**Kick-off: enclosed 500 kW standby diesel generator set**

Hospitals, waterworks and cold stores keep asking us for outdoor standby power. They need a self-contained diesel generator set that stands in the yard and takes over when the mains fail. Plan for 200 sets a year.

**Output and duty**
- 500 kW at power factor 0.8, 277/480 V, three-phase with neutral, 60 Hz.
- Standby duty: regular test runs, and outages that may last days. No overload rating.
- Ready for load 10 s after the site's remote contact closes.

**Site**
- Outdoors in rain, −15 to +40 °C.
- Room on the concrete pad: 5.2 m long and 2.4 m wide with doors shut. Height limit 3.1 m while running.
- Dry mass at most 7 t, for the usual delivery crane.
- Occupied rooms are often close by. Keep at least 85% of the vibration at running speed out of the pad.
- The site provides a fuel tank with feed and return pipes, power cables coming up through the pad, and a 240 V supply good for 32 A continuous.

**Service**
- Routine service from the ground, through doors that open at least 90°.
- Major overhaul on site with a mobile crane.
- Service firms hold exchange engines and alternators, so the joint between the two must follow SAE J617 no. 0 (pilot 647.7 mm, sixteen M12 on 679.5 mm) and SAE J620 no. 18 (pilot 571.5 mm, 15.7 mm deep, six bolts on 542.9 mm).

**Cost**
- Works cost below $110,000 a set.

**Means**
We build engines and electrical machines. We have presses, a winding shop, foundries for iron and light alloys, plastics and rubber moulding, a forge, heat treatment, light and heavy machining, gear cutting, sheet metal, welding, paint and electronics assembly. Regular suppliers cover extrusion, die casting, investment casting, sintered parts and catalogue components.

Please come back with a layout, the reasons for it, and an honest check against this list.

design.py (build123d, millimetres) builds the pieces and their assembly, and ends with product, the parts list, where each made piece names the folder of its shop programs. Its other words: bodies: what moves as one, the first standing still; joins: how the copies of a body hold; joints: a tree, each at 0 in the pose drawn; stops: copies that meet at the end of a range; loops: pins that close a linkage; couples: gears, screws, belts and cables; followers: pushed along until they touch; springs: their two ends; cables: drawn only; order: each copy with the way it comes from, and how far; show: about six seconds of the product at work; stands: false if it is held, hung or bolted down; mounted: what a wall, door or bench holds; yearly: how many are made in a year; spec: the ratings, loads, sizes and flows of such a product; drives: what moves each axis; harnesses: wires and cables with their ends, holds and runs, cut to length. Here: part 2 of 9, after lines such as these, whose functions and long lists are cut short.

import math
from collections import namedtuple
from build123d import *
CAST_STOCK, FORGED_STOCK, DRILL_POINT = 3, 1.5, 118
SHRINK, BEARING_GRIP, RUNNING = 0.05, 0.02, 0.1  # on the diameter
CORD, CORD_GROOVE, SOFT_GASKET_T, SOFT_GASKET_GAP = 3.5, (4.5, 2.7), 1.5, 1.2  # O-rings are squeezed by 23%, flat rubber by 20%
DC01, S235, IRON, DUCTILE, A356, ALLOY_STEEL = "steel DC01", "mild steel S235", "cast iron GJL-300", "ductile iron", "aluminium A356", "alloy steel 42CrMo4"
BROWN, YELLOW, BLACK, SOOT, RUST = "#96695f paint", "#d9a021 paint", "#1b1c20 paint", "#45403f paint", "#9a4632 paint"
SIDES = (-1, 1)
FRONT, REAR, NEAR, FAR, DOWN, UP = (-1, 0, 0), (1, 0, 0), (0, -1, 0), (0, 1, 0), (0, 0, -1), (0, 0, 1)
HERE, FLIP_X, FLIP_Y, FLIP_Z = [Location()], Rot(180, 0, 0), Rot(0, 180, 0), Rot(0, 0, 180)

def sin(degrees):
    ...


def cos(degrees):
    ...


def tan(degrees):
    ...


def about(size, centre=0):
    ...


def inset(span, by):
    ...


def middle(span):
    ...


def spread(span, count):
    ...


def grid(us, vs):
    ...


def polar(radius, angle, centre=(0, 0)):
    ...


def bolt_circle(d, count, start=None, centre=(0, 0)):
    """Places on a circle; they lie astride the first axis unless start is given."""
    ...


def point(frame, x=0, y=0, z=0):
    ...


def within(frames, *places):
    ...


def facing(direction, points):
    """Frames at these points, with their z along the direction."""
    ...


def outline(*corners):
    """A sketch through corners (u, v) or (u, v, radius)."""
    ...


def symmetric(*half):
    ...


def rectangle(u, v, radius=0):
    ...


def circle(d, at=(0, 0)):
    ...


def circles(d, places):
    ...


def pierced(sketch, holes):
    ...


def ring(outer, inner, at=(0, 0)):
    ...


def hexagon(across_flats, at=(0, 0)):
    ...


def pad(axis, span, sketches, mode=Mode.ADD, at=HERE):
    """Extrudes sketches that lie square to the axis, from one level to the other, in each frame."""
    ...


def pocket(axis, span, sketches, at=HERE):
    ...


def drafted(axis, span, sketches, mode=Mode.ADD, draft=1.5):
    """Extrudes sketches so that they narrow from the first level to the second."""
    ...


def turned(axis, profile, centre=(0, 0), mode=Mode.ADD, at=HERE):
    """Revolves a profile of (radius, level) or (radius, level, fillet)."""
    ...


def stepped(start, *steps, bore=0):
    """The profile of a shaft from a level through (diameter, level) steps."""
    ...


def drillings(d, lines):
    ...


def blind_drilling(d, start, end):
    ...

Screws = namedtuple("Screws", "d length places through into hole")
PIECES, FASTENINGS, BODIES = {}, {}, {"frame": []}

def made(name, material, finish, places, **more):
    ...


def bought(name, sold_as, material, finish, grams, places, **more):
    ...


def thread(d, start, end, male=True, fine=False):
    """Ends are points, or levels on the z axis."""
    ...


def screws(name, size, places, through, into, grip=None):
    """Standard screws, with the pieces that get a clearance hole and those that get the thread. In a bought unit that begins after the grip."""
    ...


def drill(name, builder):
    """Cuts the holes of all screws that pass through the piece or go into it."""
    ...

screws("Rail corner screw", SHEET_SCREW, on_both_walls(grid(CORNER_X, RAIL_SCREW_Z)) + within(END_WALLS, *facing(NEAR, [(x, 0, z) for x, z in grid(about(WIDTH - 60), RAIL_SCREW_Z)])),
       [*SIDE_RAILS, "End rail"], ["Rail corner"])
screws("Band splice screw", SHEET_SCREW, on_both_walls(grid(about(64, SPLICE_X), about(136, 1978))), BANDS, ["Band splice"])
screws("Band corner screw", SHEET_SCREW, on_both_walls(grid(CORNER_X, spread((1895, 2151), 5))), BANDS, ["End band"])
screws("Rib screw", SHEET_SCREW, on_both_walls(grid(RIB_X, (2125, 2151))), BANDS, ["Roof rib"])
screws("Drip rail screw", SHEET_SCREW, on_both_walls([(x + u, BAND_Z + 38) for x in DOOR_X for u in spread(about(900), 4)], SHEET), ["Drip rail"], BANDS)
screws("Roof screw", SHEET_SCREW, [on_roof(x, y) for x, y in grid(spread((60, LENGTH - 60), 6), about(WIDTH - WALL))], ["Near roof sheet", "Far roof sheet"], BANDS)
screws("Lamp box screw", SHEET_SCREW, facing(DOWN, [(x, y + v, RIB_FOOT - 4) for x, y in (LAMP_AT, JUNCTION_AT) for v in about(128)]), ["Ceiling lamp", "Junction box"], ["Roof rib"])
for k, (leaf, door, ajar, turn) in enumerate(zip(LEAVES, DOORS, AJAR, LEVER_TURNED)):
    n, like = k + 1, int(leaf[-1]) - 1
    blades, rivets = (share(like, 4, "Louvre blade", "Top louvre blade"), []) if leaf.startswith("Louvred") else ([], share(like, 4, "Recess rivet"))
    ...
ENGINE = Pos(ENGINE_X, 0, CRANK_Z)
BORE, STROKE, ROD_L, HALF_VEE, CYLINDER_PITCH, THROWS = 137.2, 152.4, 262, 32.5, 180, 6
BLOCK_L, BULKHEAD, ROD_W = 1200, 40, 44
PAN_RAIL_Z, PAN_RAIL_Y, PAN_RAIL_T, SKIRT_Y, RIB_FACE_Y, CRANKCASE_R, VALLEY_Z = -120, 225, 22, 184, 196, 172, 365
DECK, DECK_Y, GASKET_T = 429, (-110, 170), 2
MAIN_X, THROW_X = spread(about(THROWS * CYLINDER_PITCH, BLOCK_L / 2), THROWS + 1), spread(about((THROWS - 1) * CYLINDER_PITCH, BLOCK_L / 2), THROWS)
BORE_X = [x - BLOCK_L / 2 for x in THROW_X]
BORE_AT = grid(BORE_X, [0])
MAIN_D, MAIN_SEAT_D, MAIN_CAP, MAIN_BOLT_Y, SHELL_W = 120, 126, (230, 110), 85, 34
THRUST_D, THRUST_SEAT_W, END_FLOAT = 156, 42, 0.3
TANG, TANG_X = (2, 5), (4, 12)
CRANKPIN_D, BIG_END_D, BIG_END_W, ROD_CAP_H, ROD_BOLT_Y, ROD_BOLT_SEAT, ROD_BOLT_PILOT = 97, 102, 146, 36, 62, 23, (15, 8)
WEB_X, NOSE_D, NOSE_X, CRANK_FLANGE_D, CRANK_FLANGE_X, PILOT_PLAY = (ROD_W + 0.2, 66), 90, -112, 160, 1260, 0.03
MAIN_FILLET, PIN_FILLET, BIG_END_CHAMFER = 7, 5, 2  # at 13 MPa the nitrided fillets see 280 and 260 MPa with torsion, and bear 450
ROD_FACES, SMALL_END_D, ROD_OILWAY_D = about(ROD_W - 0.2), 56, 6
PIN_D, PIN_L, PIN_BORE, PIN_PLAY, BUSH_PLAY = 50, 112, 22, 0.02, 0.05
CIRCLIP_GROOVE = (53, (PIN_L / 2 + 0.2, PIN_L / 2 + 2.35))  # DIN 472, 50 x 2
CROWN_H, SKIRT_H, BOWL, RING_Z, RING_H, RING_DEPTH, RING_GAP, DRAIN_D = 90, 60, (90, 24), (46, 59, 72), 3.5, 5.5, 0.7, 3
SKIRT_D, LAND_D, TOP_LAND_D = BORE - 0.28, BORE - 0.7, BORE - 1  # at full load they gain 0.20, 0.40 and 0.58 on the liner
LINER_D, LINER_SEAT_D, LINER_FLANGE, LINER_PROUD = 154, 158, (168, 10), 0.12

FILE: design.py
LINER_FOOT, LINER_BORE_END, LINER_SEAL_Z, LINER_GROOVE, LINER_LEAD_IN = 170, 120, (192, 206), (5, 2.8), 1.5
JACKET_D, JACKET_Z, TRANSFER_D, WATER_INLET_D, WATER_INLET_AT = 176, (222, 395), 16, 45, (BORE_X[2], 300)
TRANSFER_AT = grid([x + CYLINDER_PITCH / 2 for x in BORE_X[:-1]], about(90))
HEAD_BOLT_Y = about(156)
HEAD_BOLT_AT = grid([x - BLOCK_L / 2 for x in MAIN_X], HEAD_BOLT_Y)
OIL_GALLERY_Z, OIL_GALLERY_D, OILWAY_D, ROCKER_OILWAY_D, OIL_FEED_X = 292, 25, 12, 6, 48
OIL_GALLERY_X = (OIL_FEED_X - OIL_GALLERY_D / 2 - 2, BLOCK_L)
CROSSOVER_X, CROSSOVER_Z, VALLEY_PAD_X, VALLEY_PAD_Z = MAIN_X[1::4], (314, 352), (930, BLOCK_L), 405
OIL_THREAD, HOSE_THREAD, BYPASS_THREAD, PORT_THREAD, FEED_THREAD, PORT_DEPTH = 33, 27, 22, 18, 14, 20  # fine threads for hose ends, senders and plugs
HOSE_PORT_BORE, HEATER_PORT_AT = 20, [(BORE_X[5], 245), (BORE_X[1], 360)]
GEAR_MODULE, CRANK_TEETH, CAM_TEETH, BACKLASH, GEAR_X, GEAR_HOLES, GEAR_HOLE_D = 4, 38, 76, 0.15, (-56, -16), (180, 6), 50
KEY, KEY_CLEARANCE = (36, 14, 9), 0.3
CAM_Z = GEAR_MODULE * (CRANK_TEETH + CAM_TEETH) / 2
CAM_IN_BANK = polar(CAM_Z, 90 - HALF_VEE)
CAM_JOURNAL, CAM_NOSE_D, CAM_THRUST_D = (64, 28), 45, 70
CAM_BASE_R, CAM_LIFT, CAM_NOSE_R, CAM_FLANK_R, LOBE_W = 24, 7, 14, 70, 16  # a flat tappet under 3 kN presses the nose with 700 MPa
CAM_RAMP_R, CAM_RAMP_LIFT = 32, 0.6  # the ramps take up the lash: the exhaust valves land at 0.39 m/s, the inlets at 0.28
VALVE_X, VALVE_Y, TAPPET_D, TAPPET_L, TAPPET_SOCKET = 34, 28, 30, 70, 68
PUSHROD_AT = [(x + u, CAM_IN_BANK[0]) for x in BORE_X for u in about(2 * VALVE_X)]
ROCKER_FEED_AT = [(x + 62, 108) for x in BORE_X[1::3]]
BOX_DRAIN_D, BOX_DRAIN_END, BOX_DRAIN_AT = 16, 140, [(BORE_X[k] + 64, -88) for k in (0, 1, 3, 4)]  # two from the low side of each rocker box to the crankcase
BOX_VENT_D, BOX_VENT_AT = 24, [(x + 75, CAM_IN_BANK[0]) for x in BORE_X[::3]]  # one from the cam room to its high side

BANKS_IN_BLOCK = [Pos(BLOCK_L / 2 + side * ROD_W / 2, 0, 0) * Rot(0, 0, 180 * (side > 0)) * Rot(HALF_VEE, 0, 0) for side in SIDES]
BANKS = within([ENGINE], *BANKS_IN_BLOCK)
THROW_PHASE = (0, 240, 480, 120, 600, 360)  # each bank fires 1-5-3-6-2-4
THROW_FRAMES = [Pos(x, 0, 0) * Rot(phase, 0, 0) for x, phase in zip(THROW_X, THROW_PHASE)]
CYLINDERS = [(ENGINE * Pos(x + side * ROD_W / 2, 0, 0) * Rot(-side * HALF_VEE, 0, 0), phase + side * HALF_VEE + 360 * (side > 0))
             for side in SIDES for x, phase in zip(THROW_X, THROW_PHASE)]  # frame, and crank angle after firing
MAINS = [ENGINE * Pos(x, 0, 0) for x in MAIN_X]
BLOCK_OILWAYS = [((x, 0, MAIN_SEAT_D / 2 - 1), (x, 0, OIL_GALLERY_Z)) for x in MAIN_X]
DECK_OILWAYS = [(point(bank, x, y, DECK + 1), (point(bank, x)[0], 0, OIL_GALLERY_Z)) for bank in BANKS_IN_BLOCK for x, y in ROCKER_FEED_AT]
CRANK_OILWAYS = [(point(frame, side * 20, 0, (STROKE + CRANKPIN_D) / 2 + 4), point(frame, side * 87, 0, -MAIN_D / 2 - 4)) for frame in THROW_FRAMES for side in SIDES]
DOWEL_D, DOWEL_DEPTH, FRONT_DOWEL_AT, REAR_DOWEL_AT = 10, 16, grid(about(320), [62]), grid(about(300), [130])


Port = namedtuple("Port", "frame thread bore end")  # a tapped mouth whose z points outward, and the drilling that leads from it to a point


def valley_port(x, y, thread, bore, end):
    return Port(Pos(x, y, VALLEY_PAD_Z), thread, bore, (x, *end))


def wall_port(x, z, thread, bore, end):
    """A port in the far bank's outer wall."""
    return Port(BANKS_IN_BLOCK[1] * facing(NEAR, [(x, DECK_Y[0], z)])[0], thread, bore, point(BANKS_IN_BLOCK[1], x, end, z))


def port_drilling(port):
    return point(port.frame, z=-PORT_DEPTH / 2), port.end


def tap_ports(*ports):
    for port in ports:
        pocket("z", (-PORT_DEPTH, 0), circle(port.thread), [port.frame])
        blind_drilling(port.bore, *port_drilling(port))


OIL_INLET = wall_port(BANKS_IN_BLOCK[1].position.X - OIL_FEED_X, OIL_GALLERY_Z * cos(HALF_VEE), OIL_THREAD, OIL_GALLERY_D - 1, OIL_GALLERY_Z * sin(HALF_VEE))
HEATER_PORTS = [wall_port(*at, HOSE_THREAD, HOSE_PORT_BORE, 6 - JACKET_D / 2) for at in HEATER_PORT_AT]
TURBO_FEEDS = [valley_port(BLOCK_L - 35, side * 24, FEED_THREAD, ROCKER_OILWAY_D, (0, OIL_GALLERY_Z)) for side in SIDES]
TURBO_DRAINS = [valley_port(THROW_X[-1] + x, side * 32, HOSE_THREAD, HOSE_PORT_BORE, (side * 32, CAM_Z - 5)) for side, x in zip(SIDES, (50, 22))]
SENDER_PORT = valley_port(THROW_X[-1], -28, PORT_THREAD, ROCKER_OILWAY_D, (0, OIL_GALLERY_Z))
AFTERCOOLER_RETURN = valley_port(CROSSOVER_X[1], 0, HOSE_THREAD, HOSE_PORT_BORE, (0, middle(CROSSOVER_Z)))
BLOCK_PORTS = [OIL_INLET, *HEATER_PORTS, *TURBO_FEEDS, *TURBO_DRAINS, SENDER_PORT, AFTERCOOLER_RETURN]


def from_bank(y, z):
    """A point of the far bank's section, across the engine."""
    return z * sin(HALF_VEE) - y * cos(HALF_VEE), z * cos(HALF_VEE) + y * sin(HALF_VEE)


def rod_place(angle):
    y, z = polar(STROKE / 2, 90 + angle)
    return Pos(0, y, z) * Rot(math.degrees(math.asin(y / ROD_L)), 0, 0)


RODS = [frame * rod_place(angle) for frame, angle in CYLINDERS]
PISTONS = [frame * Pos(*point(rod_place(angle), z=ROD_L)) for frame, angle in CYLINDERS]


def block_casting():
    shoulder, valley = (SKIRT_Y + DECK_Y[0] * cos(HALF_VEE)) / sin(HALF_VEE), (VALLEY_Z - DECK_Y[1] * sin(HALF_VEE)) / cos(HALF_VEE)
    rail_top, bays = PAN_RAIL_Z + PAN_RAIL_T, [Pos(x, 0, 0) for x in THROW_X]
    with BuildPart() as block:
        pad("x", (0, BLOCK_L), symmetric((PAN_RAIL_Y, PAN_RAIL_Z), (PAN_RAIL_Y, rail_top, 4), (SKIRT_Y, rail_top, 6), (*from_bank(DECK_Y[0], shoulder), 20),
                                         from_bank(DECK_Y[0], DECK), from_bank(DECK_Y[1], DECK), (*from_bank(DECK_Y[1], valley), 10)))
        pad("x", about(BULKHEAD), rectangle(about(2 * RIB_FACE_Y), (rail_top, 110)), at=[Pos(x, 0, 0) for x in MAIN_X])
        pad("x", VALLEY_PAD_X, rectangle(about(130), (VALLEY_Z - 5, VALLEY_PAD_Z)))
        pocket("x", about(CYLINDER_PITCH - BULKHEAD), symmetric((CRANKCASE_R, PAN_RAIL_Z), (CRANKCASE_R, CRANKCASE_R, 155), (16, CRANKCASE_R), (16, CAM_Z)), bays)
        pocket("x", about(CYLINDER_PITCH - CAM_JOURNAL[1]), circle(CAM_JOURNAL[0] + 8, (0, CAM_Z)), bays)
        pocket("z", JACKET_Z, [*circles(JACKET_D, BORE_AT), rectangle((BORE_X[0], BORE_X[-1]), about(110))], BANKS_IN_BLOCK)
        pocket("y", about(340), [rectangle(about(26, x), CROSSOVER_Z, 8) for x in CROSSOVER_X])  # water from bank to bank
        pad("x", about(THRUST_SEAT_W, MAIN_X[3]), circle(THRUST_D + 4))
    return block.part


@made("Cylinder block", IRON, YELLOW, [ENGINE])
def make_cylinder_block():
    land, seat, lead = LINER_D / 2, LINER_SEAT_D / 2, LINER_LEAD_IN
    with BuildPart() as block:
        add(block_casting())
        pocket("x", (0, BLOCK_L), [rectangle(about(MAIN_CAP[0]), (PAN_RAIL_Z, 0)), circle(MAIN_SEAT_D), circle(CAM_JOURNAL[0], (0, CAM_Z))])
        pocket("z", (0, TANG[1]), [rectangle([x + end for end in TANG_X], (MAIN_SEAT_D / 2 - 5, MAIN_SEAT_D / 2 + TANG[0]), 1.5) for x in MAIN_X])
        turned("z", [(0, LINER_BORE_END), (land, LINER_BORE_END), (land, JACKET_Z[0] - lead), (seat, JACKET_Z[0] - lead + seat - land), (seat, DECK), (0, DECK)],
               mode=Mode.SUBTRACT, at=within(BANKS_IN_BLOCK, *(Pos(*at) for at in BORE_AT)))
        pocket("z", (DECK - LINER_FLANGE[1], DECK), circles(LINER_FLANGE[0] + 0.2, BORE_AT), BANKS_IN_BLOCK)
        pocket("z", (CAM_IN_BANK[1], DECK), circles(TAPPET_D, PUSHROD_AT), BANKS_IN_BLOCK)
        pocket("z", (JACKET_Z[1] - 1, DECK), circles(TRANSFER_D, TRANSFER_AT), BANKS_IN_BLOCK)
        pocket("y", (DECK_Y[0], -80), circle(WATER_INLET_D, WATER_INLET_AT), BANKS_IN_BLOCK[1:])
        pocket("z", (BOX_DRAIN_END, DECK), circles(BOX_DRAIN_D, BOX_DRAIN_AT), BANKS_IN_BLOCK)
        pocket("z", (CAM_IN_BANK[1], DECK), circles(BOX_VENT_D, BOX_VENT_AT), BANKS_IN_BLOCK)
        pocket("x", OIL_GALLERY_X, circle(OIL_GALLERY_D, (0, OIL_GALLERY_Z)))
        pocket("x", (BLOCK_L - PORT_DEPTH, BLOCK_L), circle(HOSE_THREAD, (0, OIL_GALLERY_Z)))
        tap_ports(*BLOCK_PORTS)
        drillings(OILWAY_D, BLOCK_OILWAYS)
        drillings(ROCKER_OILWAY_D, DECK_OILWAYS)
        pocket("x", (0, DOWEL_DEPTH), circles(DOWEL_D - BEARING_GRIP, FRONT_DOWEL_AT))
        pocket("x", (BLOCK_L - DOWEL_DEPTH, BLOCK_L), circles(DOWEL_D - BEARING_GRIP, REAR_DOWEL_AT))
        drill("Cylinder block", block)
    return block.part


@bought("Gallery plug", "taper screw plug DIN 906 M27 x 2, coated with sealant", "steel", "zinc steel", 45, within([ENGINE], *facing(REAR, [(BLOCK_L - 1, 0, OIL_GALLERY_Z)])),
        threads=[thread(HOSE_THREAD, -12, 0, fine=True)])
def make_gallery_plug():
    with BuildPart() as plug:
        pad("z", (-12, 0), circle(HOSE_THREAD))
        pocket("z", (-6, 0), hexagon(17))
    return plug.part


def both_ways(axis, half, sketch, draft):
    """A body that narrows to both sides of its parting."""
    for side in SIDES:
        drafted(axis, (0, side * half), sketch, draft=draft)


def tang_notch(seat_d, hand):
    pocket("z", (0, hand * TANG[1]), rectangle(TANG_X, sorted(hand * (seat_d / 2 + v) for v in (-4, TANG[0])), 1.5))


def main_cap_casting():
    half, foot = MAIN_CAP[0] / 2, -MAIN_CAP[1] - CAST_STOCK
    with BuildPart() as cap:
        both_ways("x", BULKHEAD / 2 - 2, symmetric((half - 8, foot, 8), (half - 6, -34, 5), (half + CAST_STOCK, -28, 3), (half + CAST_STOCK, CAST_STOCK, 3),
                                                   (MAIN_SEAT_D / 2 - CAST_STOCK, CAST_STOCK, 2), (MAIN_SEAT_D / 2 - CAST_STOCK, CAST_STOCK - MAIN_SEAT_D / 2, 58)), 1.5)
    return cap.part


@made("Main cap", DUCTILE, "cast iron", MAINS)
def make_main_cap():
    with BuildPart() as cap:
        add(main_cap_casting())
        pad("x", about(BULKHEAD), rectangle(about(MAIN_CAP[0] + BEARING_GRIP), (-MAIN_CAP[1], 0)), Mode.INTERSECT)  # tight in the block's register
        pocket("x", about(BULKHEAD), circle(MAIN_SEAT_D))
        tang_notch(MAIN_SEAT_D, -1)
        drill("Main cap", cap)
    return cap.part


def half_shell(profile, seat_d, oil_hole):
    with BuildPart() as shell:
        turned("x", profile)
        pocket("z", (-seat_d, 0), rectangle(about(seat_d), about(2 * seat_d)))
        pad("z", (0, TANG[1] - 1), rectangle(inset(TANG_X, 0.2), (seat_d / 2 - 2, seat_d / 2 + TANG[0] - 0.2), 1.4))
        pocket("z", (0, seat_d), circle(oil_hole))
    return shell.part


SHELL_GROOVE = [(MAIN_D / 2, 5), (MAIN_D / 2 + 1.5, 4), (MAIN_D / 2 + 1.5, -4), (MAIN_D / 2, -5)]


def main_shells(places):
    shell = half_shell([*stepped(-SHELL_W / 2, (MAIN_SEAT_D, SHELL_W / 2), bore=MAIN_D), *SHELL_GROOVE], MAIN_SEAT_D, OILWAY_D)
    with BuildPart() as shells:
        add([shell.moved(Pos(x, 0, 0)) for x in places])
    return shells.part


@bought("Upper main shell set", "set of six grooved trimetal half shells 120 x 126 x 34", "steel", "tin", 900, [ENGINE])
def make_upper_main_shell_set():
    return main_shells(MAIN_X[:3] + MAIN_X[4:])


@bought("Lower main shell set", "set of seven grooved trimetal half shells 120 x 126 x 34", "steel", "tin", 1050, [ENGINE * FLIP_X])
def make_lower_main_shell_set():
    return main_shells(MAIN_X)


@bought("Thrust shell", "flanged trimetal half shell 120 x 126, thrust faces 156", "steel", "tin", 340, MAINS[3:4])
def make_thrust_shell():
    face, seat = CYLINDER_PITCH / 2 - WEB_X[1] - END_FLOAT / 2, THRUST_SEAT_W / 2
    half = [(MAIN_SEAT_D / 2, seat), (THRUST_D / 2, seat), (THRUST_D / 2, face), (MAIN_D / 2, face, MAIN_FILLET + 0.5)]
    return half_shell([*half, *SHELL_GROOVE, *((r, -x, *radius) for r, x, *radius in half[::-1])], MAIN_SEAT_D, OILWAY_D)


def journal(d, span, collar_d):
    """The room round a journal between two cheeks."""
    return [(collar_d / 2, span[0]), (d / 2, span[0], PIN_FILLET), (d / 2, span[1], PIN_FILLET), (collar_d / 2, span[1])]


def crank_spindle():
    radius, collar, cheeks = (MAIN_D - RUNNING) / 2, MAIN_D / 2 + MAIN_FILLET + 2, [about(2 * WEB_X[1], x) for x in THROW_X]
    collars = [corner for first, last in cheeks for corner in ((radius, first, MAIN_FILLET), (collar, first), (collar, last), (radius, last, MAIN_FILLET))]
    return [(0, NOSE_X), (NOSE_D / 2 - 1.5, NOSE_X), (NOSE_D / 2, NOSE_X + 1.5), (NOSE_D / 2, GEAR_X[1]), (radius, GEAR_X[1]), *collars, (radius, BLOCK_L + 2),
            (CRANK_FLANGE_D / 2, BLOCK_L + 2), (CRANK_FLANGE_D / 2, CRANK_FLANGE_X - 1.5), (CRANK_FLANGE_D / 2 - 1.5, CRANK_FLANGE_X), (0, CRANK_FLANGE_X)]


def crank_web():
    return symmetric((72, -114, 70), (114, -28, 10), (84, 0, 30), (56, 134, 50))


@made("Crankshaft", ALLOY_STEEL, "steel", [ENGINE])
def make_crankshaft():
    with BuildPart() as crank:
        turned("x", crank_spindle())
        pad("x", about(2 * WEB_X[1]), crank_web(), at=THROW_FRAMES)
        turned("x", journal(CRANKPIN_D - RUNNING, about(2 * WEB_X[0]), 3 * STROKE), (0, STROKE / 2), Mode.SUBTRACT, THROW_FRAMES)
        drillings(ROD_OILWAY_D + 2, CRANK_OILWAYS)
        keyway(NOSE_D)
        drill("Crankshaft", crank)
    return crank.part


@made("Cylinder liner", IRON, "cast iron", [frame * Pos(0, 0, DECK) for frame, _ in CYLINDERS])
def make_cylinder_liner():
    """The flange stands proud of the deck. The lower land is smaller than the upper seat, so that its two seals pass that untouched."""
    foot, land, seat, neck, step = LINER_FOOT - DECK, (LINER_D - SHRINK) / 2, (LINER_SEAT_D + SHRINK) / 2, -LINER_FLANGE[1], JACKET_Z[1] - DECK
    with BuildPart() as liner:
        turned("z", [(BORE / 2, LINER_PROUD), (LINER_FLANGE[0] / 2, LINER_PROUD), (LINER_FLANGE[0] / 2, neck), (seat, neck), (seat, step), (land, step - 6),
                     (land, foot + 3), (land - 1, foot), (BORE / 2 + 2, foot), (BORE / 2, foot + 6)])
        for z in LINER_SEAL_Z:
            pocket("z", about(LINER_GROOVE[0], z - DECK), ring(LINER_SEAT_D, LINER_D - 2 * LINER_GROOVE[1]))
    return liner.part


@bought("Liner seal set", "liner seal set: two O-rings 148 x 3.5, FKM", "rubber FKM", "black rubber", 17, [frame for frame, _ in CYLINDERS])
def make_liner_seal_set():
    with BuildPart() as seals:
        for z in LINER_SEAL_Z:
            turned("z", bolt_circle(3.5, 6, 0, ((148 + 3.5) / 2, z)))  # the cord's section
    return seals.part


def piston_hollow():
    with BuildPart() as hollow:
        turned("z", [(0, -SKIRT_H - CAST_STOCK), (BORE / 2 - 7, -SKIRT_H - CAST_STOCK), (BORE / 2 - 9, 10, 40), (BORE / 2 - 16, 53, 5), (0, 53)])
        pocket("x", (ROD_W / 2 + 1, BORE), symmetric((37, -37, 36), (39, 60), (20, 60), (20, 36, 8)), [Location(), FLIP_Z])
    return hollow.part


PISTON_DRAINS = [((x, side * BORE / 2, RING_Z[0] + 1.8), (x, side * 44, RING_Z[0] + 1.8)) for x in about(24) for side in SIDES]


@made("Piston", A356, "aluminium", PISTONS)
def make_piston():
    skirt, land, top, floor = SKIRT_D / 2, LAND_D / 2, TOP_LAND_D / 2, CROWN_H - BOWL[1]
    with BuildPart() as piston:
        turned("z", [(0, -SKIRT_H), (skirt - 1, -SKIRT_H), (skirt, 2 - SKIRT_H), (skirt, RING_Z[0] + 1), (land, RING_Z[0] + 1), (land, RING_Z[2] + 1), (top, RING_Z[2] + 1),
                     (top, CROWN_H), (BOWL[0] / 2, CROWN_H), (BOWL[0] / 2, floor, 12), (0, floor)])
        add(piston_hollow(), mode=Mode.SUBTRACT)
        for z in RING_Z:
            pocket("z", (z, z + RING_H + 0.1), ring(BORE, BORE - 2 * RING_DEPTH - 0.2))
        pocket("x", about(BORE), circle(PIN_D + PIN_PLAY))
        pocket("x", CIRCLIP_GROOVE[1], circle(CIRCLIP_GROOVE[0]), [Location(), FLIP_Z])
        drillings(DRAIN_D, PISTON_DRAINS)
    return piston.part


@bought("Piston ring set", "piston ring set 137.2 x 3.5: two compression rings and an oil ring", "spring steel", "blackened steel", 180, PISTONS)
def make_piston_ring_set():
    with BuildPart() as rings:
        for z in RING_Z:
            pad("z", (z, z + RING_H), ring(BORE, BORE - 2 * RING_DEPTH))
            pocket("z", (z, z + RING_H), rectangle((0, BORE), about(RING_GAP)), [Rot(0, 0, 120 * RING_Z.index(z))])
    return rings.part


@made("Piston pin", "case-hardening steel 16MnCr5", "steel", PISTONS)
def make_piston_pin():
    radius, end = PIN_D / 2, PIN_L / 2
    with BuildPart() as pin:
        turned("x", [(PIN_BORE / 2, -end), (radius - 1, -end), (radius, 1 - end), (radius, end - 1), (radius - 1, end), (PIN_BORE / 2, end)])
    return pin.part


@bought("Pin circlip", "bore circlip DIN 472 50 x 2, groove 53 x 2.15", "spring steel", "blackened steel", 8, within(PISTONS, *(turn * Pos(CIRCLIP_GROOVE[1][0], 0, 0) for turn in (Location(), FLIP_Z))))
def make_pin_circlip():
    with BuildPart() as clip:
        pad("x", (0, 2), ring(CIRCLIP_GROOVE[0], 44))
        pocket("x", (0, 2), rectangle(about(10), (-PIN_D, 0)))
    return clip.part


FORGING_DRAFT = 5


def rod_forging():
    half, seat, joint_z = BIG_END_W / 2, BIG_END_D / 2 - 4, -2 * FORGED_STOCK
    with BuildPart() as rod:
        both_ways("x", ROD_W / 2 + FORGED_STOCK, [circle(SMALL_END_D + 24, (0, ROD_L)),
                                                  symmetric((seat, seat, 44), (seat, joint_z, 3), (half, joint_z, 3), (half, 46, 8), (30, 72, 20))], FORGING_DRAFT)
        both_ways("x", 16, symmetric((27, 60), (20, ROD_L - 30)), FORGING_DRAFT)
        for side in SIDES:
            drafted("x", (side * 16, side * 6), symmetric((17, 84, 9), (12, ROD_L - 52, 9)), Mode.SUBTRACT, 10)
    return rod.part


def big_end_seat():
    """Its chamfers clear the crankpin's fillets."""
    seat, face, edge = BIG_END_D / 2, ROD_FACES[1], BIG_END_CHAMFER
    turned("x", [(0, -face), (seat + edge, -face), (seat, edge - face), (seat, face - edge), (seat + edge, face), (0, face)], mode=Mode.SUBTRACT)


@made("Connecting rod", ALLOY_STEEL, "steel", RODS)
def make_connecting_rod():
    with BuildPart() as rod:
        add(rod_forging())
        pad("x", ROD_FACES, rectangle(about(2 * BIG_END_W), (0, 2 * ROD_L)), Mode.INTERSECT)
        big_end_seat()
        pocket("x", ROD_FACES, circle(SMALL_END_D, (0, ROD_L)))
        pocket("z", (0, ROD_L), circle(ROD_OILWAY_D))
        pocket("z", (0, ROD_BOLT_PILOT[1]), circles(ROD_BOLT_PILOT[0], grid([0], about(2 * ROD_BOLT_Y))))
        tang_notch(BIG_END_D, 1)
        drill("Connecting rod", rod)
    return rod.part


@made("Small end bush", "phosphor bronze", "bronze", within(RODS, Pos(0, 0, ROD_L)))
def make_small_end_bush():
    """The bore is larger by what it closes when the bush is pressed in. Oil comes up the rod into its groove."""
    outer, inner, face = (SMALL_END_D + SHRINK) / 2, (PIN_D + BUSH_PLAY + SHRINK) / 2, ROD_FACES[1]
    with BuildPart() as bush:
        turned("x", [(inner + 0.6, -face), (outer - 0.6, -face), (outer, 2 - face), (outer, face), (inner, face), (inner, 0.6 - face)])
        pocket("x", about(4), circle(PIN_D + 2))
        pocket("z", (-outer, 0), circle(ROD_OILWAY_D))
    return bush.part


def rod_cap_forging():
    half, seat, joint_z = BIG_END_W / 2, BIG_END_D / 2 - 4, 2 * FORGED_STOCK
    with BuildPart() as cap:
        both_ways("x", ROD_W / 2 + FORGED_STOCK, symmetric((30, -66, 20), (half, -40, 6), (half, joint_z, 3), (seat, joint_z, 3), (seat, -seat, 44)), FORGING_DRAFT)
    return cap.part


@made("Rod cap", ALLOY_STEEL, "steel", RODS)
def make_rod_cap():
    with BuildPart() as cap:
        add(rod_cap_forging())
        pad("x", ROD_FACES, rectangle(about(2 * BIG_END_W), (-BIG_END_W, 0)), Mode.INTERSECT)
        big_end_seat()
        pocket("z", (-BIG_END_W, -ROD_CAP_H), circles(ROD_BOLT_SEAT, grid([0], about(2 * ROD_BOLT_Y))))
        tang_notch(BIG_END_D, -1)
        drill("Rod cap", cap)
    return cap.part


@bought("Rod shell", "trimetal half shell 97 x 102 x 36", "steel", "tin", 110, RODS + within(RODS, FLIP_X))
def make_rod_shell():
    return half_shell([(CRANKPIN_D / 2, -18, 1), (BIG_END_D / 2, -18), (BIG_END_D / 2, 18), (CRANKPIN_D / 2, 18, 1)], BIG_END_D, ROD_OILWAY_D)


FASTENINGS["Rod bolt"] = Screws(14, 65, within(RODS, *facing(DOWN, [(0, y, -ROD_CAP_H) for y in about(2 * ROD_BOLT_Y)])), ["Rod cap"], ["Connecting rod"], ROD_BOLT_PILOT[0])


@bought("Rod bolt", "fitted connecting rod bolt M14 x 65, 12.9, ground pilot 15", "steel", "blackened steel", 115, FASTENINGS["Rod bolt"].places, threads=[thread(14, -65, -42)])
def make_rod_bolt():
    """Its pilot crosses the joint, and locates the cap."""
    with BuildPart() as bolt:
        turned("z", stepped(-65, (14, -42), (ROD_BOLT_PILOT[0] - 0.01, 0), (21, 14)))
        pocket("z", (6, 14), hexagon(12))
    return bolt.part


screws("Main bolt", "ISO4017 M20x150", within(MAINS, *facing(DOWN, [(0, y, -MAIN_CAP[1]) for y in about(2 * MAIN_BOLT_Y)])), ["Main cap"], ["Cylinder block"])

# ============================== Engine: heads and valve gear ==============================
HEAD_FACE, HEAD_L, HEAD_Y, HEAD_WALL = DECK + GASKET_T, 1130, (DECK_Y[0], 210), 14
HEAD_TOP, PORT_Z, PORT_D = HEAD_FACE + 120, HEAD_FACE + 56, 38
INLET_X, INLET, OUTLET_D, OUTLET_AT = (-258, 302), (110, 60), 44, (0, HEAD_FACE + 62)
VALVE_AT = [(x + u, v) for x in BORE_X for u, v in grid(about(2 * VALVE_X), about(2 * VALVE_Y))]
VALVE_D, STEM_D, VALVE_TIP, KEEPER_GROOVE = 44, 9.5, HEAD_TOP + 62, (8.3, (168, 172))
SEAT_INSERT, GUIDE_D, GUIDE_Z = (49, 9), 16, (PORT_Z + 21, HEAD_TOP + 18)
SPRING_SEAT, SPRING_L, SPRING_FREE_L, SPRING_D, SPRING_WIRE, SPRING_COILS = HEAD_TOP - 2, 52, 64, 36, 4.5, 4.5  # 345 N shut, 635 N open
BRIDGE_H, BRIDGE_SOCKET, PUSHROD_D, PUSHROD_HOLE = 18, 4, 14, 24

ROCKER_NOSE_R, ROCKER_HUB_R, ROCKER_W, ROCKER_SHAFT_D, ROCKER_SHAFT_L, SHAFT_FLAT, SHAFT_OILWAY_D = 12, 20, 22, 25, 480, (20, 10), 12
ROCKER_AT = (72, VALVE_TIP - BRIDGE_SOCKET + BRIDGE_H + ROCKER_NOSE_R)
ROCKER_CUP, ROCKER_PAD, CUP_PLAY = (CAM_IN_BANK[0] - ROCKER_AT[0], -CAM_LIFT / 2), (10, 28), 0.15  # level with the shaft at half lift, the cup strays 0.12
PUSHROD_L = ROCKER_AT[1] + ROCKER_CUP[1] - CAM_IN_BANK[1] - CAM_BASE_R - TAPPET_SOCKET  # between the balls' centres
STAND_Y, STAND_TOP, STAND_END, SHAFT_FEED_X = (54, 96), ROCKER_AT[1] - 4, 62, 53
HEAD_OILWAYS = [((x, y, HEAD_FACE - 1), (centre + SHAFT_FEED_X, ROCKER_AT[0], ROCKER_AT[1] - 10)) for (x, y), centre in zip(ROCKER_FEED_AT, BORE_X[1::3])]
HEAD_DRAINS = [((x + 4, y + 48, HEAD_TOP + 5), (x, y - 2, HEAD_FACE - 5)) for x, y in BOX_DRAIN_AT]
OUTLET_SEAL_D = 56
OUTLET_GROOVE = (OUTLET_SEAL_D + 2 * (CORD - CORD_GROOVE[0]), OUTLET_SEAL_D + 2 * CORD)
MANIFOLD_PADS = [middle(BORE_X[k:k + 2]) for k in range(0, THROWS, 2)]
MANIFOLD_BOLTS = [(x + side * 75, side * 44) for x in MANIFOLD_PADS for side in SIDES]
NOZZLE_D, NOZZLE_THREAD, NOZZLE_TOP, NOZZLE_LINE_Z, FUEL_LINE_D = 20, (22, 24), HEAD_TOP + 36, HEAD_TOP + 121, 6
COVER_L, COVER_Y, COVER_WALL, COVER_SPLIT, COVER_TOP, COVER_EAR = 500, (-58, 150), 6, NOZZLE_LINE_Z + 6.5, HEAD_TOP + 160, (22, 8.5)
COVER_CORNERS = grid(inset(about(COVER_L), 12), inset(COVER_Y, 12))
COVER_BOLTS = COVER_CORNERS + grid(about(CYLINDER_PITCH), inset(COVER_Y, 12))
COVER_PORT_AT, COVER_PORT_D = (-150, 45), 36
COVER_BASE_H, NOTCH_W = COVER_SPLIT - SOFT_GASKET_GAP - HEAD_TOP, 12
NOTCH_FLOOR = NOZZLE_LINE_Z - HEAD_TOP - NOTCH_W / 2
FUEL_LANES = [COVER_Y[1] + 15 + 7 * k for k in range(THROWS)]
LINE_CLAMP_AT, LINE_CLAMP, LINE_CLAMP_STUD = grid(about(300), [middle(FUEL_LANES[2::3])]), (20, 54, 8), (10, 14)
COVERS = within(BANKS, *(Pos(x, 0, 0) for x in BORE_X[1::3]))
EXHAUST_PEAK, INLET_PEAK = 255, 465  # crank angles after firing; with cold lash the valves overlap by 32 degrees


def cam_arcs():
    """Nose, flank and ramp of one side: radius, centre, and the angle from the nose at which each ends."""
    nose, ramp, step = CAM_BASE_R + CAM_LIFT - CAM_NOSE_R, CAM_RAMP_R - CAM_BASE_R, CAM_FLANK_R - CAM_RAMP_R
    ramp_angle = math.degrees(math.acos(1 - CAM_RAMP_LIFT / ramp))
    along, across = polar(ramp, ramp_angle, (step, 0))
    flank = math.hypot(along, across)
    flank_end = math.degrees(math.acos(((CAM_FLANK_R - CAM_NOSE_R) ** 2 - flank ** 2 - nose ** 2) / (2 * flank * nose)) - math.atan2(across, along))
    ramp_centre = polar(-ramp, 90 + flank_end + ramp_angle)
    u, v = polar(-step, 90 + flank_end, ramp_centre)
    return [(CAM_NOSE_R, (0, nose), math.degrees(math.atan2(u, nose - v))), (CAM_FLANK_R, (u, v), flank_end), (CAM_RAMP_R, ramp_centre, flank_end + ramp_angle)]


def cam_lobe():
    nose, flank, ramp = cam_arcs()
    rising = [(*flank[:2], (nose[2], flank[2])), (*ramp[:2], (flank[2], ramp[2]))]
    falling = [(radius, (-u, v), (-last, -first)) for radius, (u, v), (first, last) in rising[::-1]]
    arcs = [(*nose[:2], about(2 * nose[2])), *rising, (CAM_BASE_R, (0, 0), (ramp[2], 360 - ramp[2])), *falling]
    return Face(Wire([Edge.make_three_point_arc(*(polar(radius, 90 + angle, centre) for angle in spread(span, 3))) for radius, centre, span in arcs]))


def tappet_lift(cam_angle):
    angle = abs((cam_angle + 180) % 360 - 180)
    return next((v * cos(angle) - u * sin(angle) + radius - CAM_BASE_R for radius, (u, v), end in cam_arcs() if angle < end), 0)


Train = namedtuple("Train", "frame lobe lift tappet tilt rocker opening")


def valve_train(frame, lobe, lift):
    """Where tappet, rocker and valves stand at this lift."""
    arm = math.hypot(*ROCKER_CUP)
    tilt = math.degrees(math.asin((ROCKER_CUP[1] + lift) / arm) - math.asin(ROCKER_CUP[1] / arm))
    return Train(frame, lobe, lift, frame * Pos(0, CAM_IN_BANK[0], CAM_IN_BANK[1] + CAM_BASE_R + lift), tilt, frame * Pos(0, *ROCKER_AT) * Rot(tilt, 0, 0), round(ROCKER_AT[0] * sin(tilt), 3) + 0.0)


TRAINS = [valve_train(frame * Pos(hand * x, 0, 0) * Rot(0, 0, 180 * (hand < 0)), frame * Pos(hand * x, hand * CAM_IN_BANK[0], CAM_IN_BANK[1]) * Rot((peak - angle) / 2, 0, 0),
                      tappet_lift((peak - angle) / 2))
          for k, (frame, angle) in enumerate(CYLINDERS) for hand in [1 if k < THROWS else -1] for x, peak in ((-VALVE_X, EXHAUST_PEAK), (VALVE_X, INLET_PEAK))]
FULL_LIFT = valve_train(Location(), None, CAM_LIFT)
CAMSHAFT = ENGINE * Pos(0, 0, CAM_Z)
LOBES = [CAMSHAFT.inverse() * train.lobe for train in TRAINS]
SPRING_STATES = {f"Valve spring {state}".strip(): opening
                 for state, opening in zip(("", "on ramp", "just open", "part open", "nearly open", "open"), sorted({train.opening for train in TRAINS}), strict=True)}


def at_valves(level, trains=TRAINS, moving=True):
    return [train.frame * Pos(0, y, level - moving * train.opening) for train in trains for y in about(2 * VALVE_Y)]


def cam_spindle():
    d, half, shank = CAM_JOURNAL[0] - RUNNING, CAM_JOURNAL[1] / 2, 2 * CAM_BASE_R - 4
    journals = [step for x in MAIN_X for step in ((shank, x - half), (d, x - 4), (d - 12, x + 4), (d, x + half))]  # oil passes round each groove
    return stepped(GEAR_X[0], (CAM_NOSE_D, 0.1), *journals[1:])


def keyway(shaft_d):
    pocket("z", ((shaft_d - KEY[2]) / 2, shaft_d), rectangle(about(KEY[0], middle(GEAR_X)), about(KEY[1]), KEY[1] / 2))


@made("Camshaft", "nitriding steel 31CrMoV9", "steel", [CAMSHAFT])
def make_camshaft():
    with BuildPart() as shaft:
        turned("x", cam_spindle())
        pad("x", about(LOBE_W), cam_lobe(), at=LOBES)
        keyway(CAM_NOSE_D)
    return shaft.part


def toothed(teeth):
    """An involute gear of 20 degrees, with a tooth on the first axis."""
    pitch = GEAR_MODULE * teeth / 2
    base, root, tip = pitch * cos(20), pitch - 1.25 * GEAR_MODULE, pitch + GEAR_MODULE

    def half_tooth(radius):
        pressure = math.acos(min(1, base / radius))
        return math.degrees((math.pi * GEAR_MODULE / 2 - BACKLASH) / 2 / pitch + tan(20) - math.radians(20) - math.tan(pressure) + pressure)

    edges, levels = [], spread((max(base, root), tip), 3)
    for centre in (360 * k / teeth for k in range(teeth)):
        rising, falling = ([polar(r, centre + side * half_tooth(r)) for r in levels] for side in SIDES)
        feet = [polar(root, angle) for angle in (centre - half_tooth(root), centre + half_tooth(root), centre + 360 / teeth - half_tooth(root))]
        edges += [Edge.make_three_point_arc(*rising), Edge.make_line(rising[2], falling[2]), Edge.make_three_point_arc(*falling[::-1]), Edge.make_line(*feet[1:])]
        if base > root:
            edges += [Edge.make_line(feet[0], rising[0]), Edge.make_line(falling[0], feet[1])]
    return Face(Wire(edges))


def keyed_gear(teeth, shaft_d, thrust_end=None):
    with BuildPart() as gear:
        pad("x", GEAR_X, pierced(toothed(teeth), circles(GEAR_HOLE_D, bolt_circle(*GEAR_HOLES)) if teeth == CAM_TEETH else []))
        if thrust_end:
            pad("x", (GEAR_X[1], thrust_end), circle(CAM_THRUST_D))
        pocket("x", (GEAR_X[0], 0), [circle(shaft_d - SHRINK), rectangle(about(KEY[1]), (0, (shaft_d + KEY[2]) / 2 + KEY_CLEARANCE))])
    return gear.part


FRONT_PLATE_T, PUMP_GEAR_Z, PUMP_NOSE_D = 12, CAM_Z + GEAR_MODULE * CAM_TEETH, 45
FRONT_FACE = -FRONT_PLATE_T
PUMP_SHAFT = ENGINE * Pos(0, 0, PUMP_GEAR_Z) * Rot(180 / CAM_TEETH, 0, 0)


@made("Crank gear", ALLOY_STEEL, "steel", [ENGINE])
def make_crank_gear():
    return keyed_gear(CRANK_TEETH, NOSE_D)


@made("Cam gear", ALLOY_STEEL, "steel", [CAMSHAFT])
def make_cam_gear():
    return keyed_gear(CAM_TEETH, CAM_NOSE_D, FRONT_FACE - 0.1)


@bought("Gear key", "parallel key DIN 6885 A 14 x 9 x 36", "steel C45", "steel", 32,
        [shaft * Pos(middle(GEAR_X), 0, d / 2) for shaft, d in ((ENGINE, NOSE_D), (CAMSHAFT, CAM_NOSE_D), (PUMP_SHAFT, PUMP_NOSE_D))])
def make_gear_key(size=KEY):
    with BuildPart() as key:
        pad("z", about(size[2]), rectangle(about(size[0]), about(size[1]), size[1] / 2))
    return key.part


@bought("Head gasket", "multi-layer steel head gasket, six fire rings 139, FKM beads round water, oil and pushrod holes", "stainless steel 304", "blackened steel", 2900, within(BANKS, Pos(0, 0, DECK)))
def make_head_gasket():
    with BuildPart() as gasket:  # as clamped: the proud liners crush its fire rings
        pad("z", (0, GASKET_T), pierced(rectangle(about(HEAD_L), DECK_Y, 8), [*circles(BORE + 2, BORE_AT), *circles(TRANSFER_D, TRANSFER_AT), *circles(TAPPET_D, PUSHROD_AT),
                                                                               *circles(ROCKER_OILWAY_D + 2, ROCKER_FEED_AT), *circles(BOX_DRAIN_D + 1, BOX_DRAIN_AT), *circles(BOX_VENT_D, BOX_VENT_AT)]))
        pocket("z", (0, LINER_PROUD), circles(LINER_FLANGE[0] + 0.4, BORE_AT))
        drill("Head gasket", gasket)
    return gasket.part


def rocker_stands():
    return [about(2 * STAND_END, x) for x in BORE_X]


def port_plans(wall):
    """The exhaust port runs outward; the inlet port swings between the pushrods to the gallery."""
    half, neck, end = PORT_D / 2 + 1 + wall, 17 + wall, VALVE_Y + PORT_D / 2 + 1 + wall
    return [outline((-VALVE_X - half, HEAD_Y[0]), (-VALVE_X + half, HEAD_Y[0]), (-VALVE_X + half, end, half - 1), (-VALVE_X - half, end, half - 1)),
            outline((VALVE_X - half, -end, half - 1), (VALVE_X + half, -end, half - 1), (VALVE_X + half, 60, 20), (neck, 104, 10), (neck, 155), (-neck, 155), (-neck, 92, 20), (VALVE_X - half, 52, 10))]


def head_casting():
    cylinders = [Pos(*at) for at in BORE_AT]
    with BuildPart() as water:
        pad("z", (HEAD_FACE + HEAD_WALL, HEAD_TOP - HEAD_WALL), rectangle(inset(about(HEAD_L), 22), (HEAD_Y[0] + 22, 76), 10))
        pocket("z", (HEAD_FACE, PORT_Z + 26), port_plans(7), cylinders)
        pocket("z", (HEAD_FACE, HEAD_TOP), [*circles(GUIDE_D + 14, VALVE_AT), *circles(NOZZLE_D + 14, BORE_AT), *circles(42, HEAD_BOLT_AT)])
        pocket("z", (HEAD_TOP - 32, HEAD_TOP), circles(28, [(centre + x, y) for centre in BORE_X[1::3] for x, y in COVER_BOLTS if y < 0]))  # bosses keep the threads dry
        pocket("y", (HEAD_Y[0], HEAD_Y[0] + 32), circles(30, [(x - VALVE_X, PORT_Z + z) for x, z in MANIFOLD_BOLTS]))
        drillings(BOX_DRAIN_D + 16, HEAD_DRAINS)
    with BuildPart() as head:
        pad("z", (HEAD_FACE, HEAD_TOP), rectangle(about(HEAD_L), HEAD_Y))
        pad("z", (HEAD_TOP, STAND_TOP), [rectangle(span, STAND_Y, 3) for span in rocker_stands()])
        add(water.part, mode=Mode.SUBTRACT)
        pocket("x", inset(about(HEAD_L), 12), rectangle((144, HEAD_Y[1] - 18), (HEAD_FACE + 10, HEAD_TOP - 10), 8))
        pad("z", (HEAD_TOP - 30, HEAD_TOP), circles(28, LINE_CLAMP_AT))
        pocket("z", about(PORT_D, PORT_Z), port_plans(0), cylinders)
        pocket("z", (HEAD_FACE, PORT_Z), circles(PORT_D, VALVE_AT))
        pocket("y", (HEAD_Y[1] - 20, HEAD_Y[1]), [rectangle(about(INLET[0], x), about(INLET[1], OUTLET_AT[1]), 15) for x in INLET_X])
        pocket("x", (HEAD_L / 2 - 24, HEAD_L / 2), circle(OUTLET_D, OUTLET_AT), [Location(), FLIP_Z])
    return head.part


@made("Cylinder head", IRON, YELLOW, BANKS)
def make_cylinder_head():
    with BuildPart() as head:
        add(head_casting())
        pocket("z", (ROCKER_AT[1] - ROCKER_HUB_R - 6, STAND_TOP), [rectangle(about(ROCKER_W + 0.3, x), inset(STAND_Y, -1)) for x, _ in PUSHROD_AT])
        pocket("x", about(HEAD_L), circle(ROCKER_SHAFT_D, ROCKER_AT))
        pocket("z", (HEAD_FACE, HEAD_FACE + SEAT_INSERT[1]), circles(SEAT_INSERT[0], VALVE_AT))
        pocket("z", (PORT_Z, HEAD_TOP), circles(GUIDE_D, VALVE_AT))
        pocket("z", (SPRING_SEAT, HEAD_TOP), circles(SPRING_D + 1, VALVE_AT))
        pocket("z", (HEAD_FACE, HEAD_TOP), [*circles(NOZZLE_D, BORE_AT), *circles(PUSHROD_HOLE, PUSHROD_AT), *circles(BOX_VENT_D, BOX_VENT_AT)])
        pocket("z", (HEAD_TOP - NOZZLE_THREAD[1], HEAD_TOP), circles(NOZZLE_THREAD[0], BORE_AT))
        pocket("z", (HEAD_FACE, HEAD_FACE + HEAD_WALL), circles(TRANSFER_D, TRANSFER_AT))
        pocket("z", (HEAD_TOP - PORT_DEPTH, HEAD_TOP), circles(LINE_CLAMP_STUD[0], LINE_CLAMP_AT))
        pocket("x", (HEAD_L / 2 - CORD_GROOVE[1], HEAD_L / 2), ring(*OUTLET_GROOVE[::-1], OUTLET_AT), [Location(), FLIP_Z])
        drillings(ROCKER_OILWAY_D, HEAD_OILWAYS)
        drillings(BOX_DRAIN_D, HEAD_DRAINS)
        drill("Cylinder head", head)
    return head.part


@bought("Valve seat set", "head set of 24 valve seat inserts 49 x 38 x 9, 45 degrees, sintered high-speed steel", "high-speed steel M2", "steel", 1010, BANKS)
def make_valve_seat_set():
    outer, mouth, cone = (SEAT_INSERT[0] + 0.08) / 2, VALVE_D / 2 + 0.5, VALVE_D / 2 + 2
    with BuildPart() as seat:
        turned("z", [(mouth, 0), (outer, 0), (outer, SEAT_INSERT[1]), (PORT_D / 2, SEAT_INSERT[1]), (PORT_D / 2, cone - PORT_D / 2), (mouth, cone - mouth)],
               at=[Pos(*at, HEAD_FACE) for at in VALVE_AT])
    return seat.part


@bought("Valve guide set", "head set of 24 valve guides 9.5 x 16 x 59, phosphor iron", "cast iron", "cast iron", 1330, BANKS)
def make_valve_guide_set():
    with BuildPart() as guide:
        pad("z", GUIDE_Z, [ring(GUIDE_D + 0.04, STEM_D, at) for at in VALVE_AT])
    return guide.part


def poppet():
    stem, rim, tip = (STEM_D - 0.06) / 2, VALVE_D / 2, VALVE_TIP - HEAD_FACE
    with BuildPart() as valve:
        turned("z", [(0, 0), (rim, 0), (rim, 2), (rim - 3.5, 5.5), (stem, 10, 10), (stem, tip - 0.5), (stem - 0.5, tip), (0, tip)])
        pocket("z", KEEPER_GROOVE[1], ring(STEM_D + 1, KEEPER_GROOVE[0]))
    return valve.part


@made("Valve", "stainless steel 420", "steel", at_valves(HEAD_FACE, TRAINS[1::2]))
def make_valve():
    return poppet()


@made("Exhaust valve", "nickel alloy 625", "steel", at_valves(HEAD_FACE, TRAINS[::2]))
def make_exhaust_valve():
    return poppet()


@bought("Retainer pair", "two valve spring retainers 36, each with its split collets for a 9.5 stem", "steel", "blackened steel", 96,
        [train.frame * Pos(0, 0, SPRING_SEAT + SPRING_L - train.opening) for train in TRAINS])
def make_retainer_pair():
    """The collets' bead lies in the stem's groove, and the spring draws their cone shut."""
    low, high = (HEAD_FACE + z - SPRING_SEAT - SPRING_L for z in KEEPER_GROOVE[1])
    stem, bead, spigot, valves = (STEM_D - 0.06) / 2, KEEPER_GROOVE[0] / 2, SPRING_D / 2 - SPRING_WIRE - 0.3, [Pos(0, y, 0) for y in about(2 * VALVE_Y)]
    with BuildPart() as retainer:
        turned("z", [(stem, -6), (9, -6), (spigot, -3), (spigot, 0), (SPRING_D / 2, 0), (SPRING_D / 2, 4), (8, 4), (8, 5), (stem, 5), (stem, high), (bead, high), (bead, low), (stem, low)], at=valves)
        pocket("z", (-6, 5), rectangle(about(1), about(14)), valves)
    return retainer.part


def valve_spring(name):
    def make():
        with BuildPart() as spring:
            pad("z", (0, SPRING_L - SPRING_STATES[name]), ring(SPRING_D, SPRING_D - 2 * SPRING_WIRE))
        return spring.part
    return made(name, "spring steel", "blackened steel", at_valves(SPRING_SEAT, [train for train in TRAINS if train.opening == SPRING_STATES[name]], False))(make)


make_valve_spring, make_valve_spring_on_ramp, make_valve_spring_just_open, make_valve_spring_part_open, make_valve_spring_nearly_open, make_valve_spring_open = map(valve_spring, SPRING_STATES)


def bridge_forging():
    with BuildPart() as bridge:
        both_ways("x", 9, symmetric((VALVE_Y + 10, -FORGED_STOCK, 2), (VALVE_Y + 10, 11, 4), (12, BRIDGE_H + FORGED_STOCK, 4)), FORGING_DRAFT)
    return bridge.part


@made("Valve bridge", ALLOY_STEEL, "steel", [train.frame * Pos(0, 0, VALVE_TIP - BRIDGE_SOCKET - train.opening) for train in TRAINS])
def make_valve_bridge():
    """It floats on two stem tips, so that each valve seats by itself."""
    with BuildPart() as bridge:
        add(bridge_forging())
        pad("z", (0, BRIDGE_H), circle(4 * VALVE_Y), Mode.INTERSECT)
        pocket("z", (0, BRIDGE_SOCKET), circles(STEM_D + 0.2, grid([0], about(2 * VALVE_Y))))
    return bridge.part


@made("Tappet", "bearing steel 100Cr6", "steel", [train.tappet for train in TRAINS])
def make_tappet():
    radius = (TAPPET_D - 0.05) / 2
    with BuildPart() as tappet:
        turned("z", [(0, 0), (radius - 0.3, 0), (radius, 0.3), (radius, TAPPET_L), (0, TAPPET_L)])
        with Locations((0, 0, TAPPET_SOCKET)):
            Sphere(PUSHROD_D / 2 + 0.03, mode=Mode.SUBTRACT)
        turned("z", stepped(TAPPET_SOCKET - 10, (7, TAPPET_SOCKET), (PUSHROD_D + 0.06, TAPPET_L)), mode=Mode.SUBTRACT)
    return tappet.part


@made("Pushrod", "steel C45", "steel", [train.tappet * Pos(0, 0, TAPPET_SOCKET) for train in TRAINS])
def make_pushrod():
    radius = PUSHROD_D / 2
    with BuildPart() as rod:
        turned("z", [(0, -radius), (radius, -radius, radius), (radius, PUSHROD_L + radius, radius), (0, PUSHROD_L + radius)])
        pad("z", (0.5 - radius, PUSHROD_L + radius - 0.5), circle(2 * PUSHROD_D), Mode.INTERSECT)
    return rod.part


def rocker_outline():
    """The nose is an arc about a point level with the shaft."""
    nose, tail, hub, r, (low, high) = -ROCKER_AT[0] - ROCKER_NOSE_R, ROCKER_CUP[0] + 11, ROCKER_HUB_R + 1, ROCKER_NOSE_R, ROCKER_PAD
    heel = r * tan(10) - ROCKER_AT[0]
    return outline((nose, -r, r), (heel, -r, r), (heel + 4 / tan(20), 4 - r, 20), (14, -hub - 3, 20), (34, low, 10), (tail, low, 2), (tail, high, 2), (36, high, 12), (nose, 9, 9))


@made("Rocker", ALLOY_STEEL, "steel", [train.rocker for train in TRAINS])
def make_rocker():
    with BuildPart() as rocker:
        pad("x", about(ROCKER_W), pierced(rocker_outline(), [circle(ROCKER_SHAFT_D + 0.05)]))
        pocket("z", ROCKER_PAD, circle(10, (0, ROCKER_CUP[0])))
    return rocker.part


@bought("Lash adjuster", "self-locking valve adjusting screw M10 with an interference thread and a hardened cup 14", "steel", "blackened steel", 32,
        [train.rocker * Pos(0, ROCKER_CUP[0], 0) for train in TRAINS], threads=[thread(10, ROCKER_CUP[1] + 10, ROCKER_PAD[1] + 4)])
def make_lash_adjuster():
    """Drawn run down to touch; it is backed off to a cold lash of 0.38 at the inlets and 0.76 at the exhausts."""
    cup, top = ROCKER_CUP[1] - 0.8 * CUP_PLAY, ROCKER_PAD[1] + 4
    with BuildPart() as screw:
        turned("z", stepped(cup, (19, ROCKER_CUP[1] + 10), (10, top)))
        with Locations((0, 0, cup)):
            Sphere(PUSHROD_D / 2 + CUP_PLAY, mode=Mode.SUBTRACT)
        pocket("z", (top - 5, top), hexagon(5))
    return screw.part


ROCKER_SHAFTS = within(COVERS, Pos(0, *ROCKER_AT))
SHAFT_BOLT_X = spread(about(2 * CYLINDER_PITCH), 3)
SHAFT_OIL_X = [SHAFT_FEED_X, *(x + u for x in SHAFT_BOLT_X for u in about(2 * VALVE_X))]


@made("Rocker shaft", "hardened shaft steel", "steel", ROCKER_SHAFTS)
def make_rocker_shaft():
    with BuildPart() as shaft:
        pad("x", about(ROCKER_SHAFT_L), circle(ROCKER_SHAFT_D))
        pocket("x", (12 - ROCKER_SHAFT_L / 2, ROCKER_SHAFT_L / 2), circle(SHAFT_OILWAY_D))
        pocket("z", (SHAFT_FLAT[1], ROCKER_SHAFT_D), [rectangle(about(SHAFT_FLAT[0], x), about(ROCKER_SHAFT_D)) for x in SHAFT_BOLT_X])
        pocket("z", (-ROCKER_SHAFT_D, 0), circles(4, grid(SHAFT_OIL_X, [0])))
        drill("Rocker shaft", shaft)
    return shaft.part


@bought("Shaft plug", "cup plug DIN 443 12", "steel", "zinc steel", 2, within(ROCKER_SHAFTS, *facing(REAR, [(ROCKER_SHAFT_L / 2, 0, 0)])))
def make_shaft_plug():
    with BuildPart() as plug:
        pad("z", (-6, 0), circle(SHAFT_OILWAY_D + 0.08))
        pocket("z", (-5, 0), circle(SHAFT_OILWAY_D - 2))
    return plug.part


@bought("Nozzle", "diesel injection nozzle, screw-in holder M22 x 1.5, compression union 6", "steel", "steel", 380, [frame for frame, _ in CYLINDERS],
        threads=[thread(22, HEAD_TOP - 18, HEAD_TOP, fine=True)])
def make_nozzle():
    with BuildPart() as nozzle:
        turned("z", stepped(HEAD_FACE - 3, (7, HEAD_FACE), (NOZZLE_D - 0.1, HEAD_TOP - 18), (22, HEAD_TOP), (16, NOZZLE_TOP)))
        pad("z", (HEAD_TOP, HEAD_TOP + 14), hexagon(24))
        pocket("z", (NOZZLE_TOP - 12, NOZZLE_TOP), circle(FUEL_LINE_D))
    return nozzle.part


def cover_outline(by=0):
    return rectangle(inset(about(COVER_L), by), inset(COVER_Y, by), 14 - by)


def cover_base_casting():
    height = (-CAST_STOCK, COVER_BASE_H + CAST_STOCK)
    with BuildPart() as base:
        for end in height:
            drafted("z", (middle(height), end), [pierced(cover_outline(-1), [cover_outline(COVER_WALL + 1)]), *circles(22, COVER_BOLTS)], draft=1.1)
    return base.part
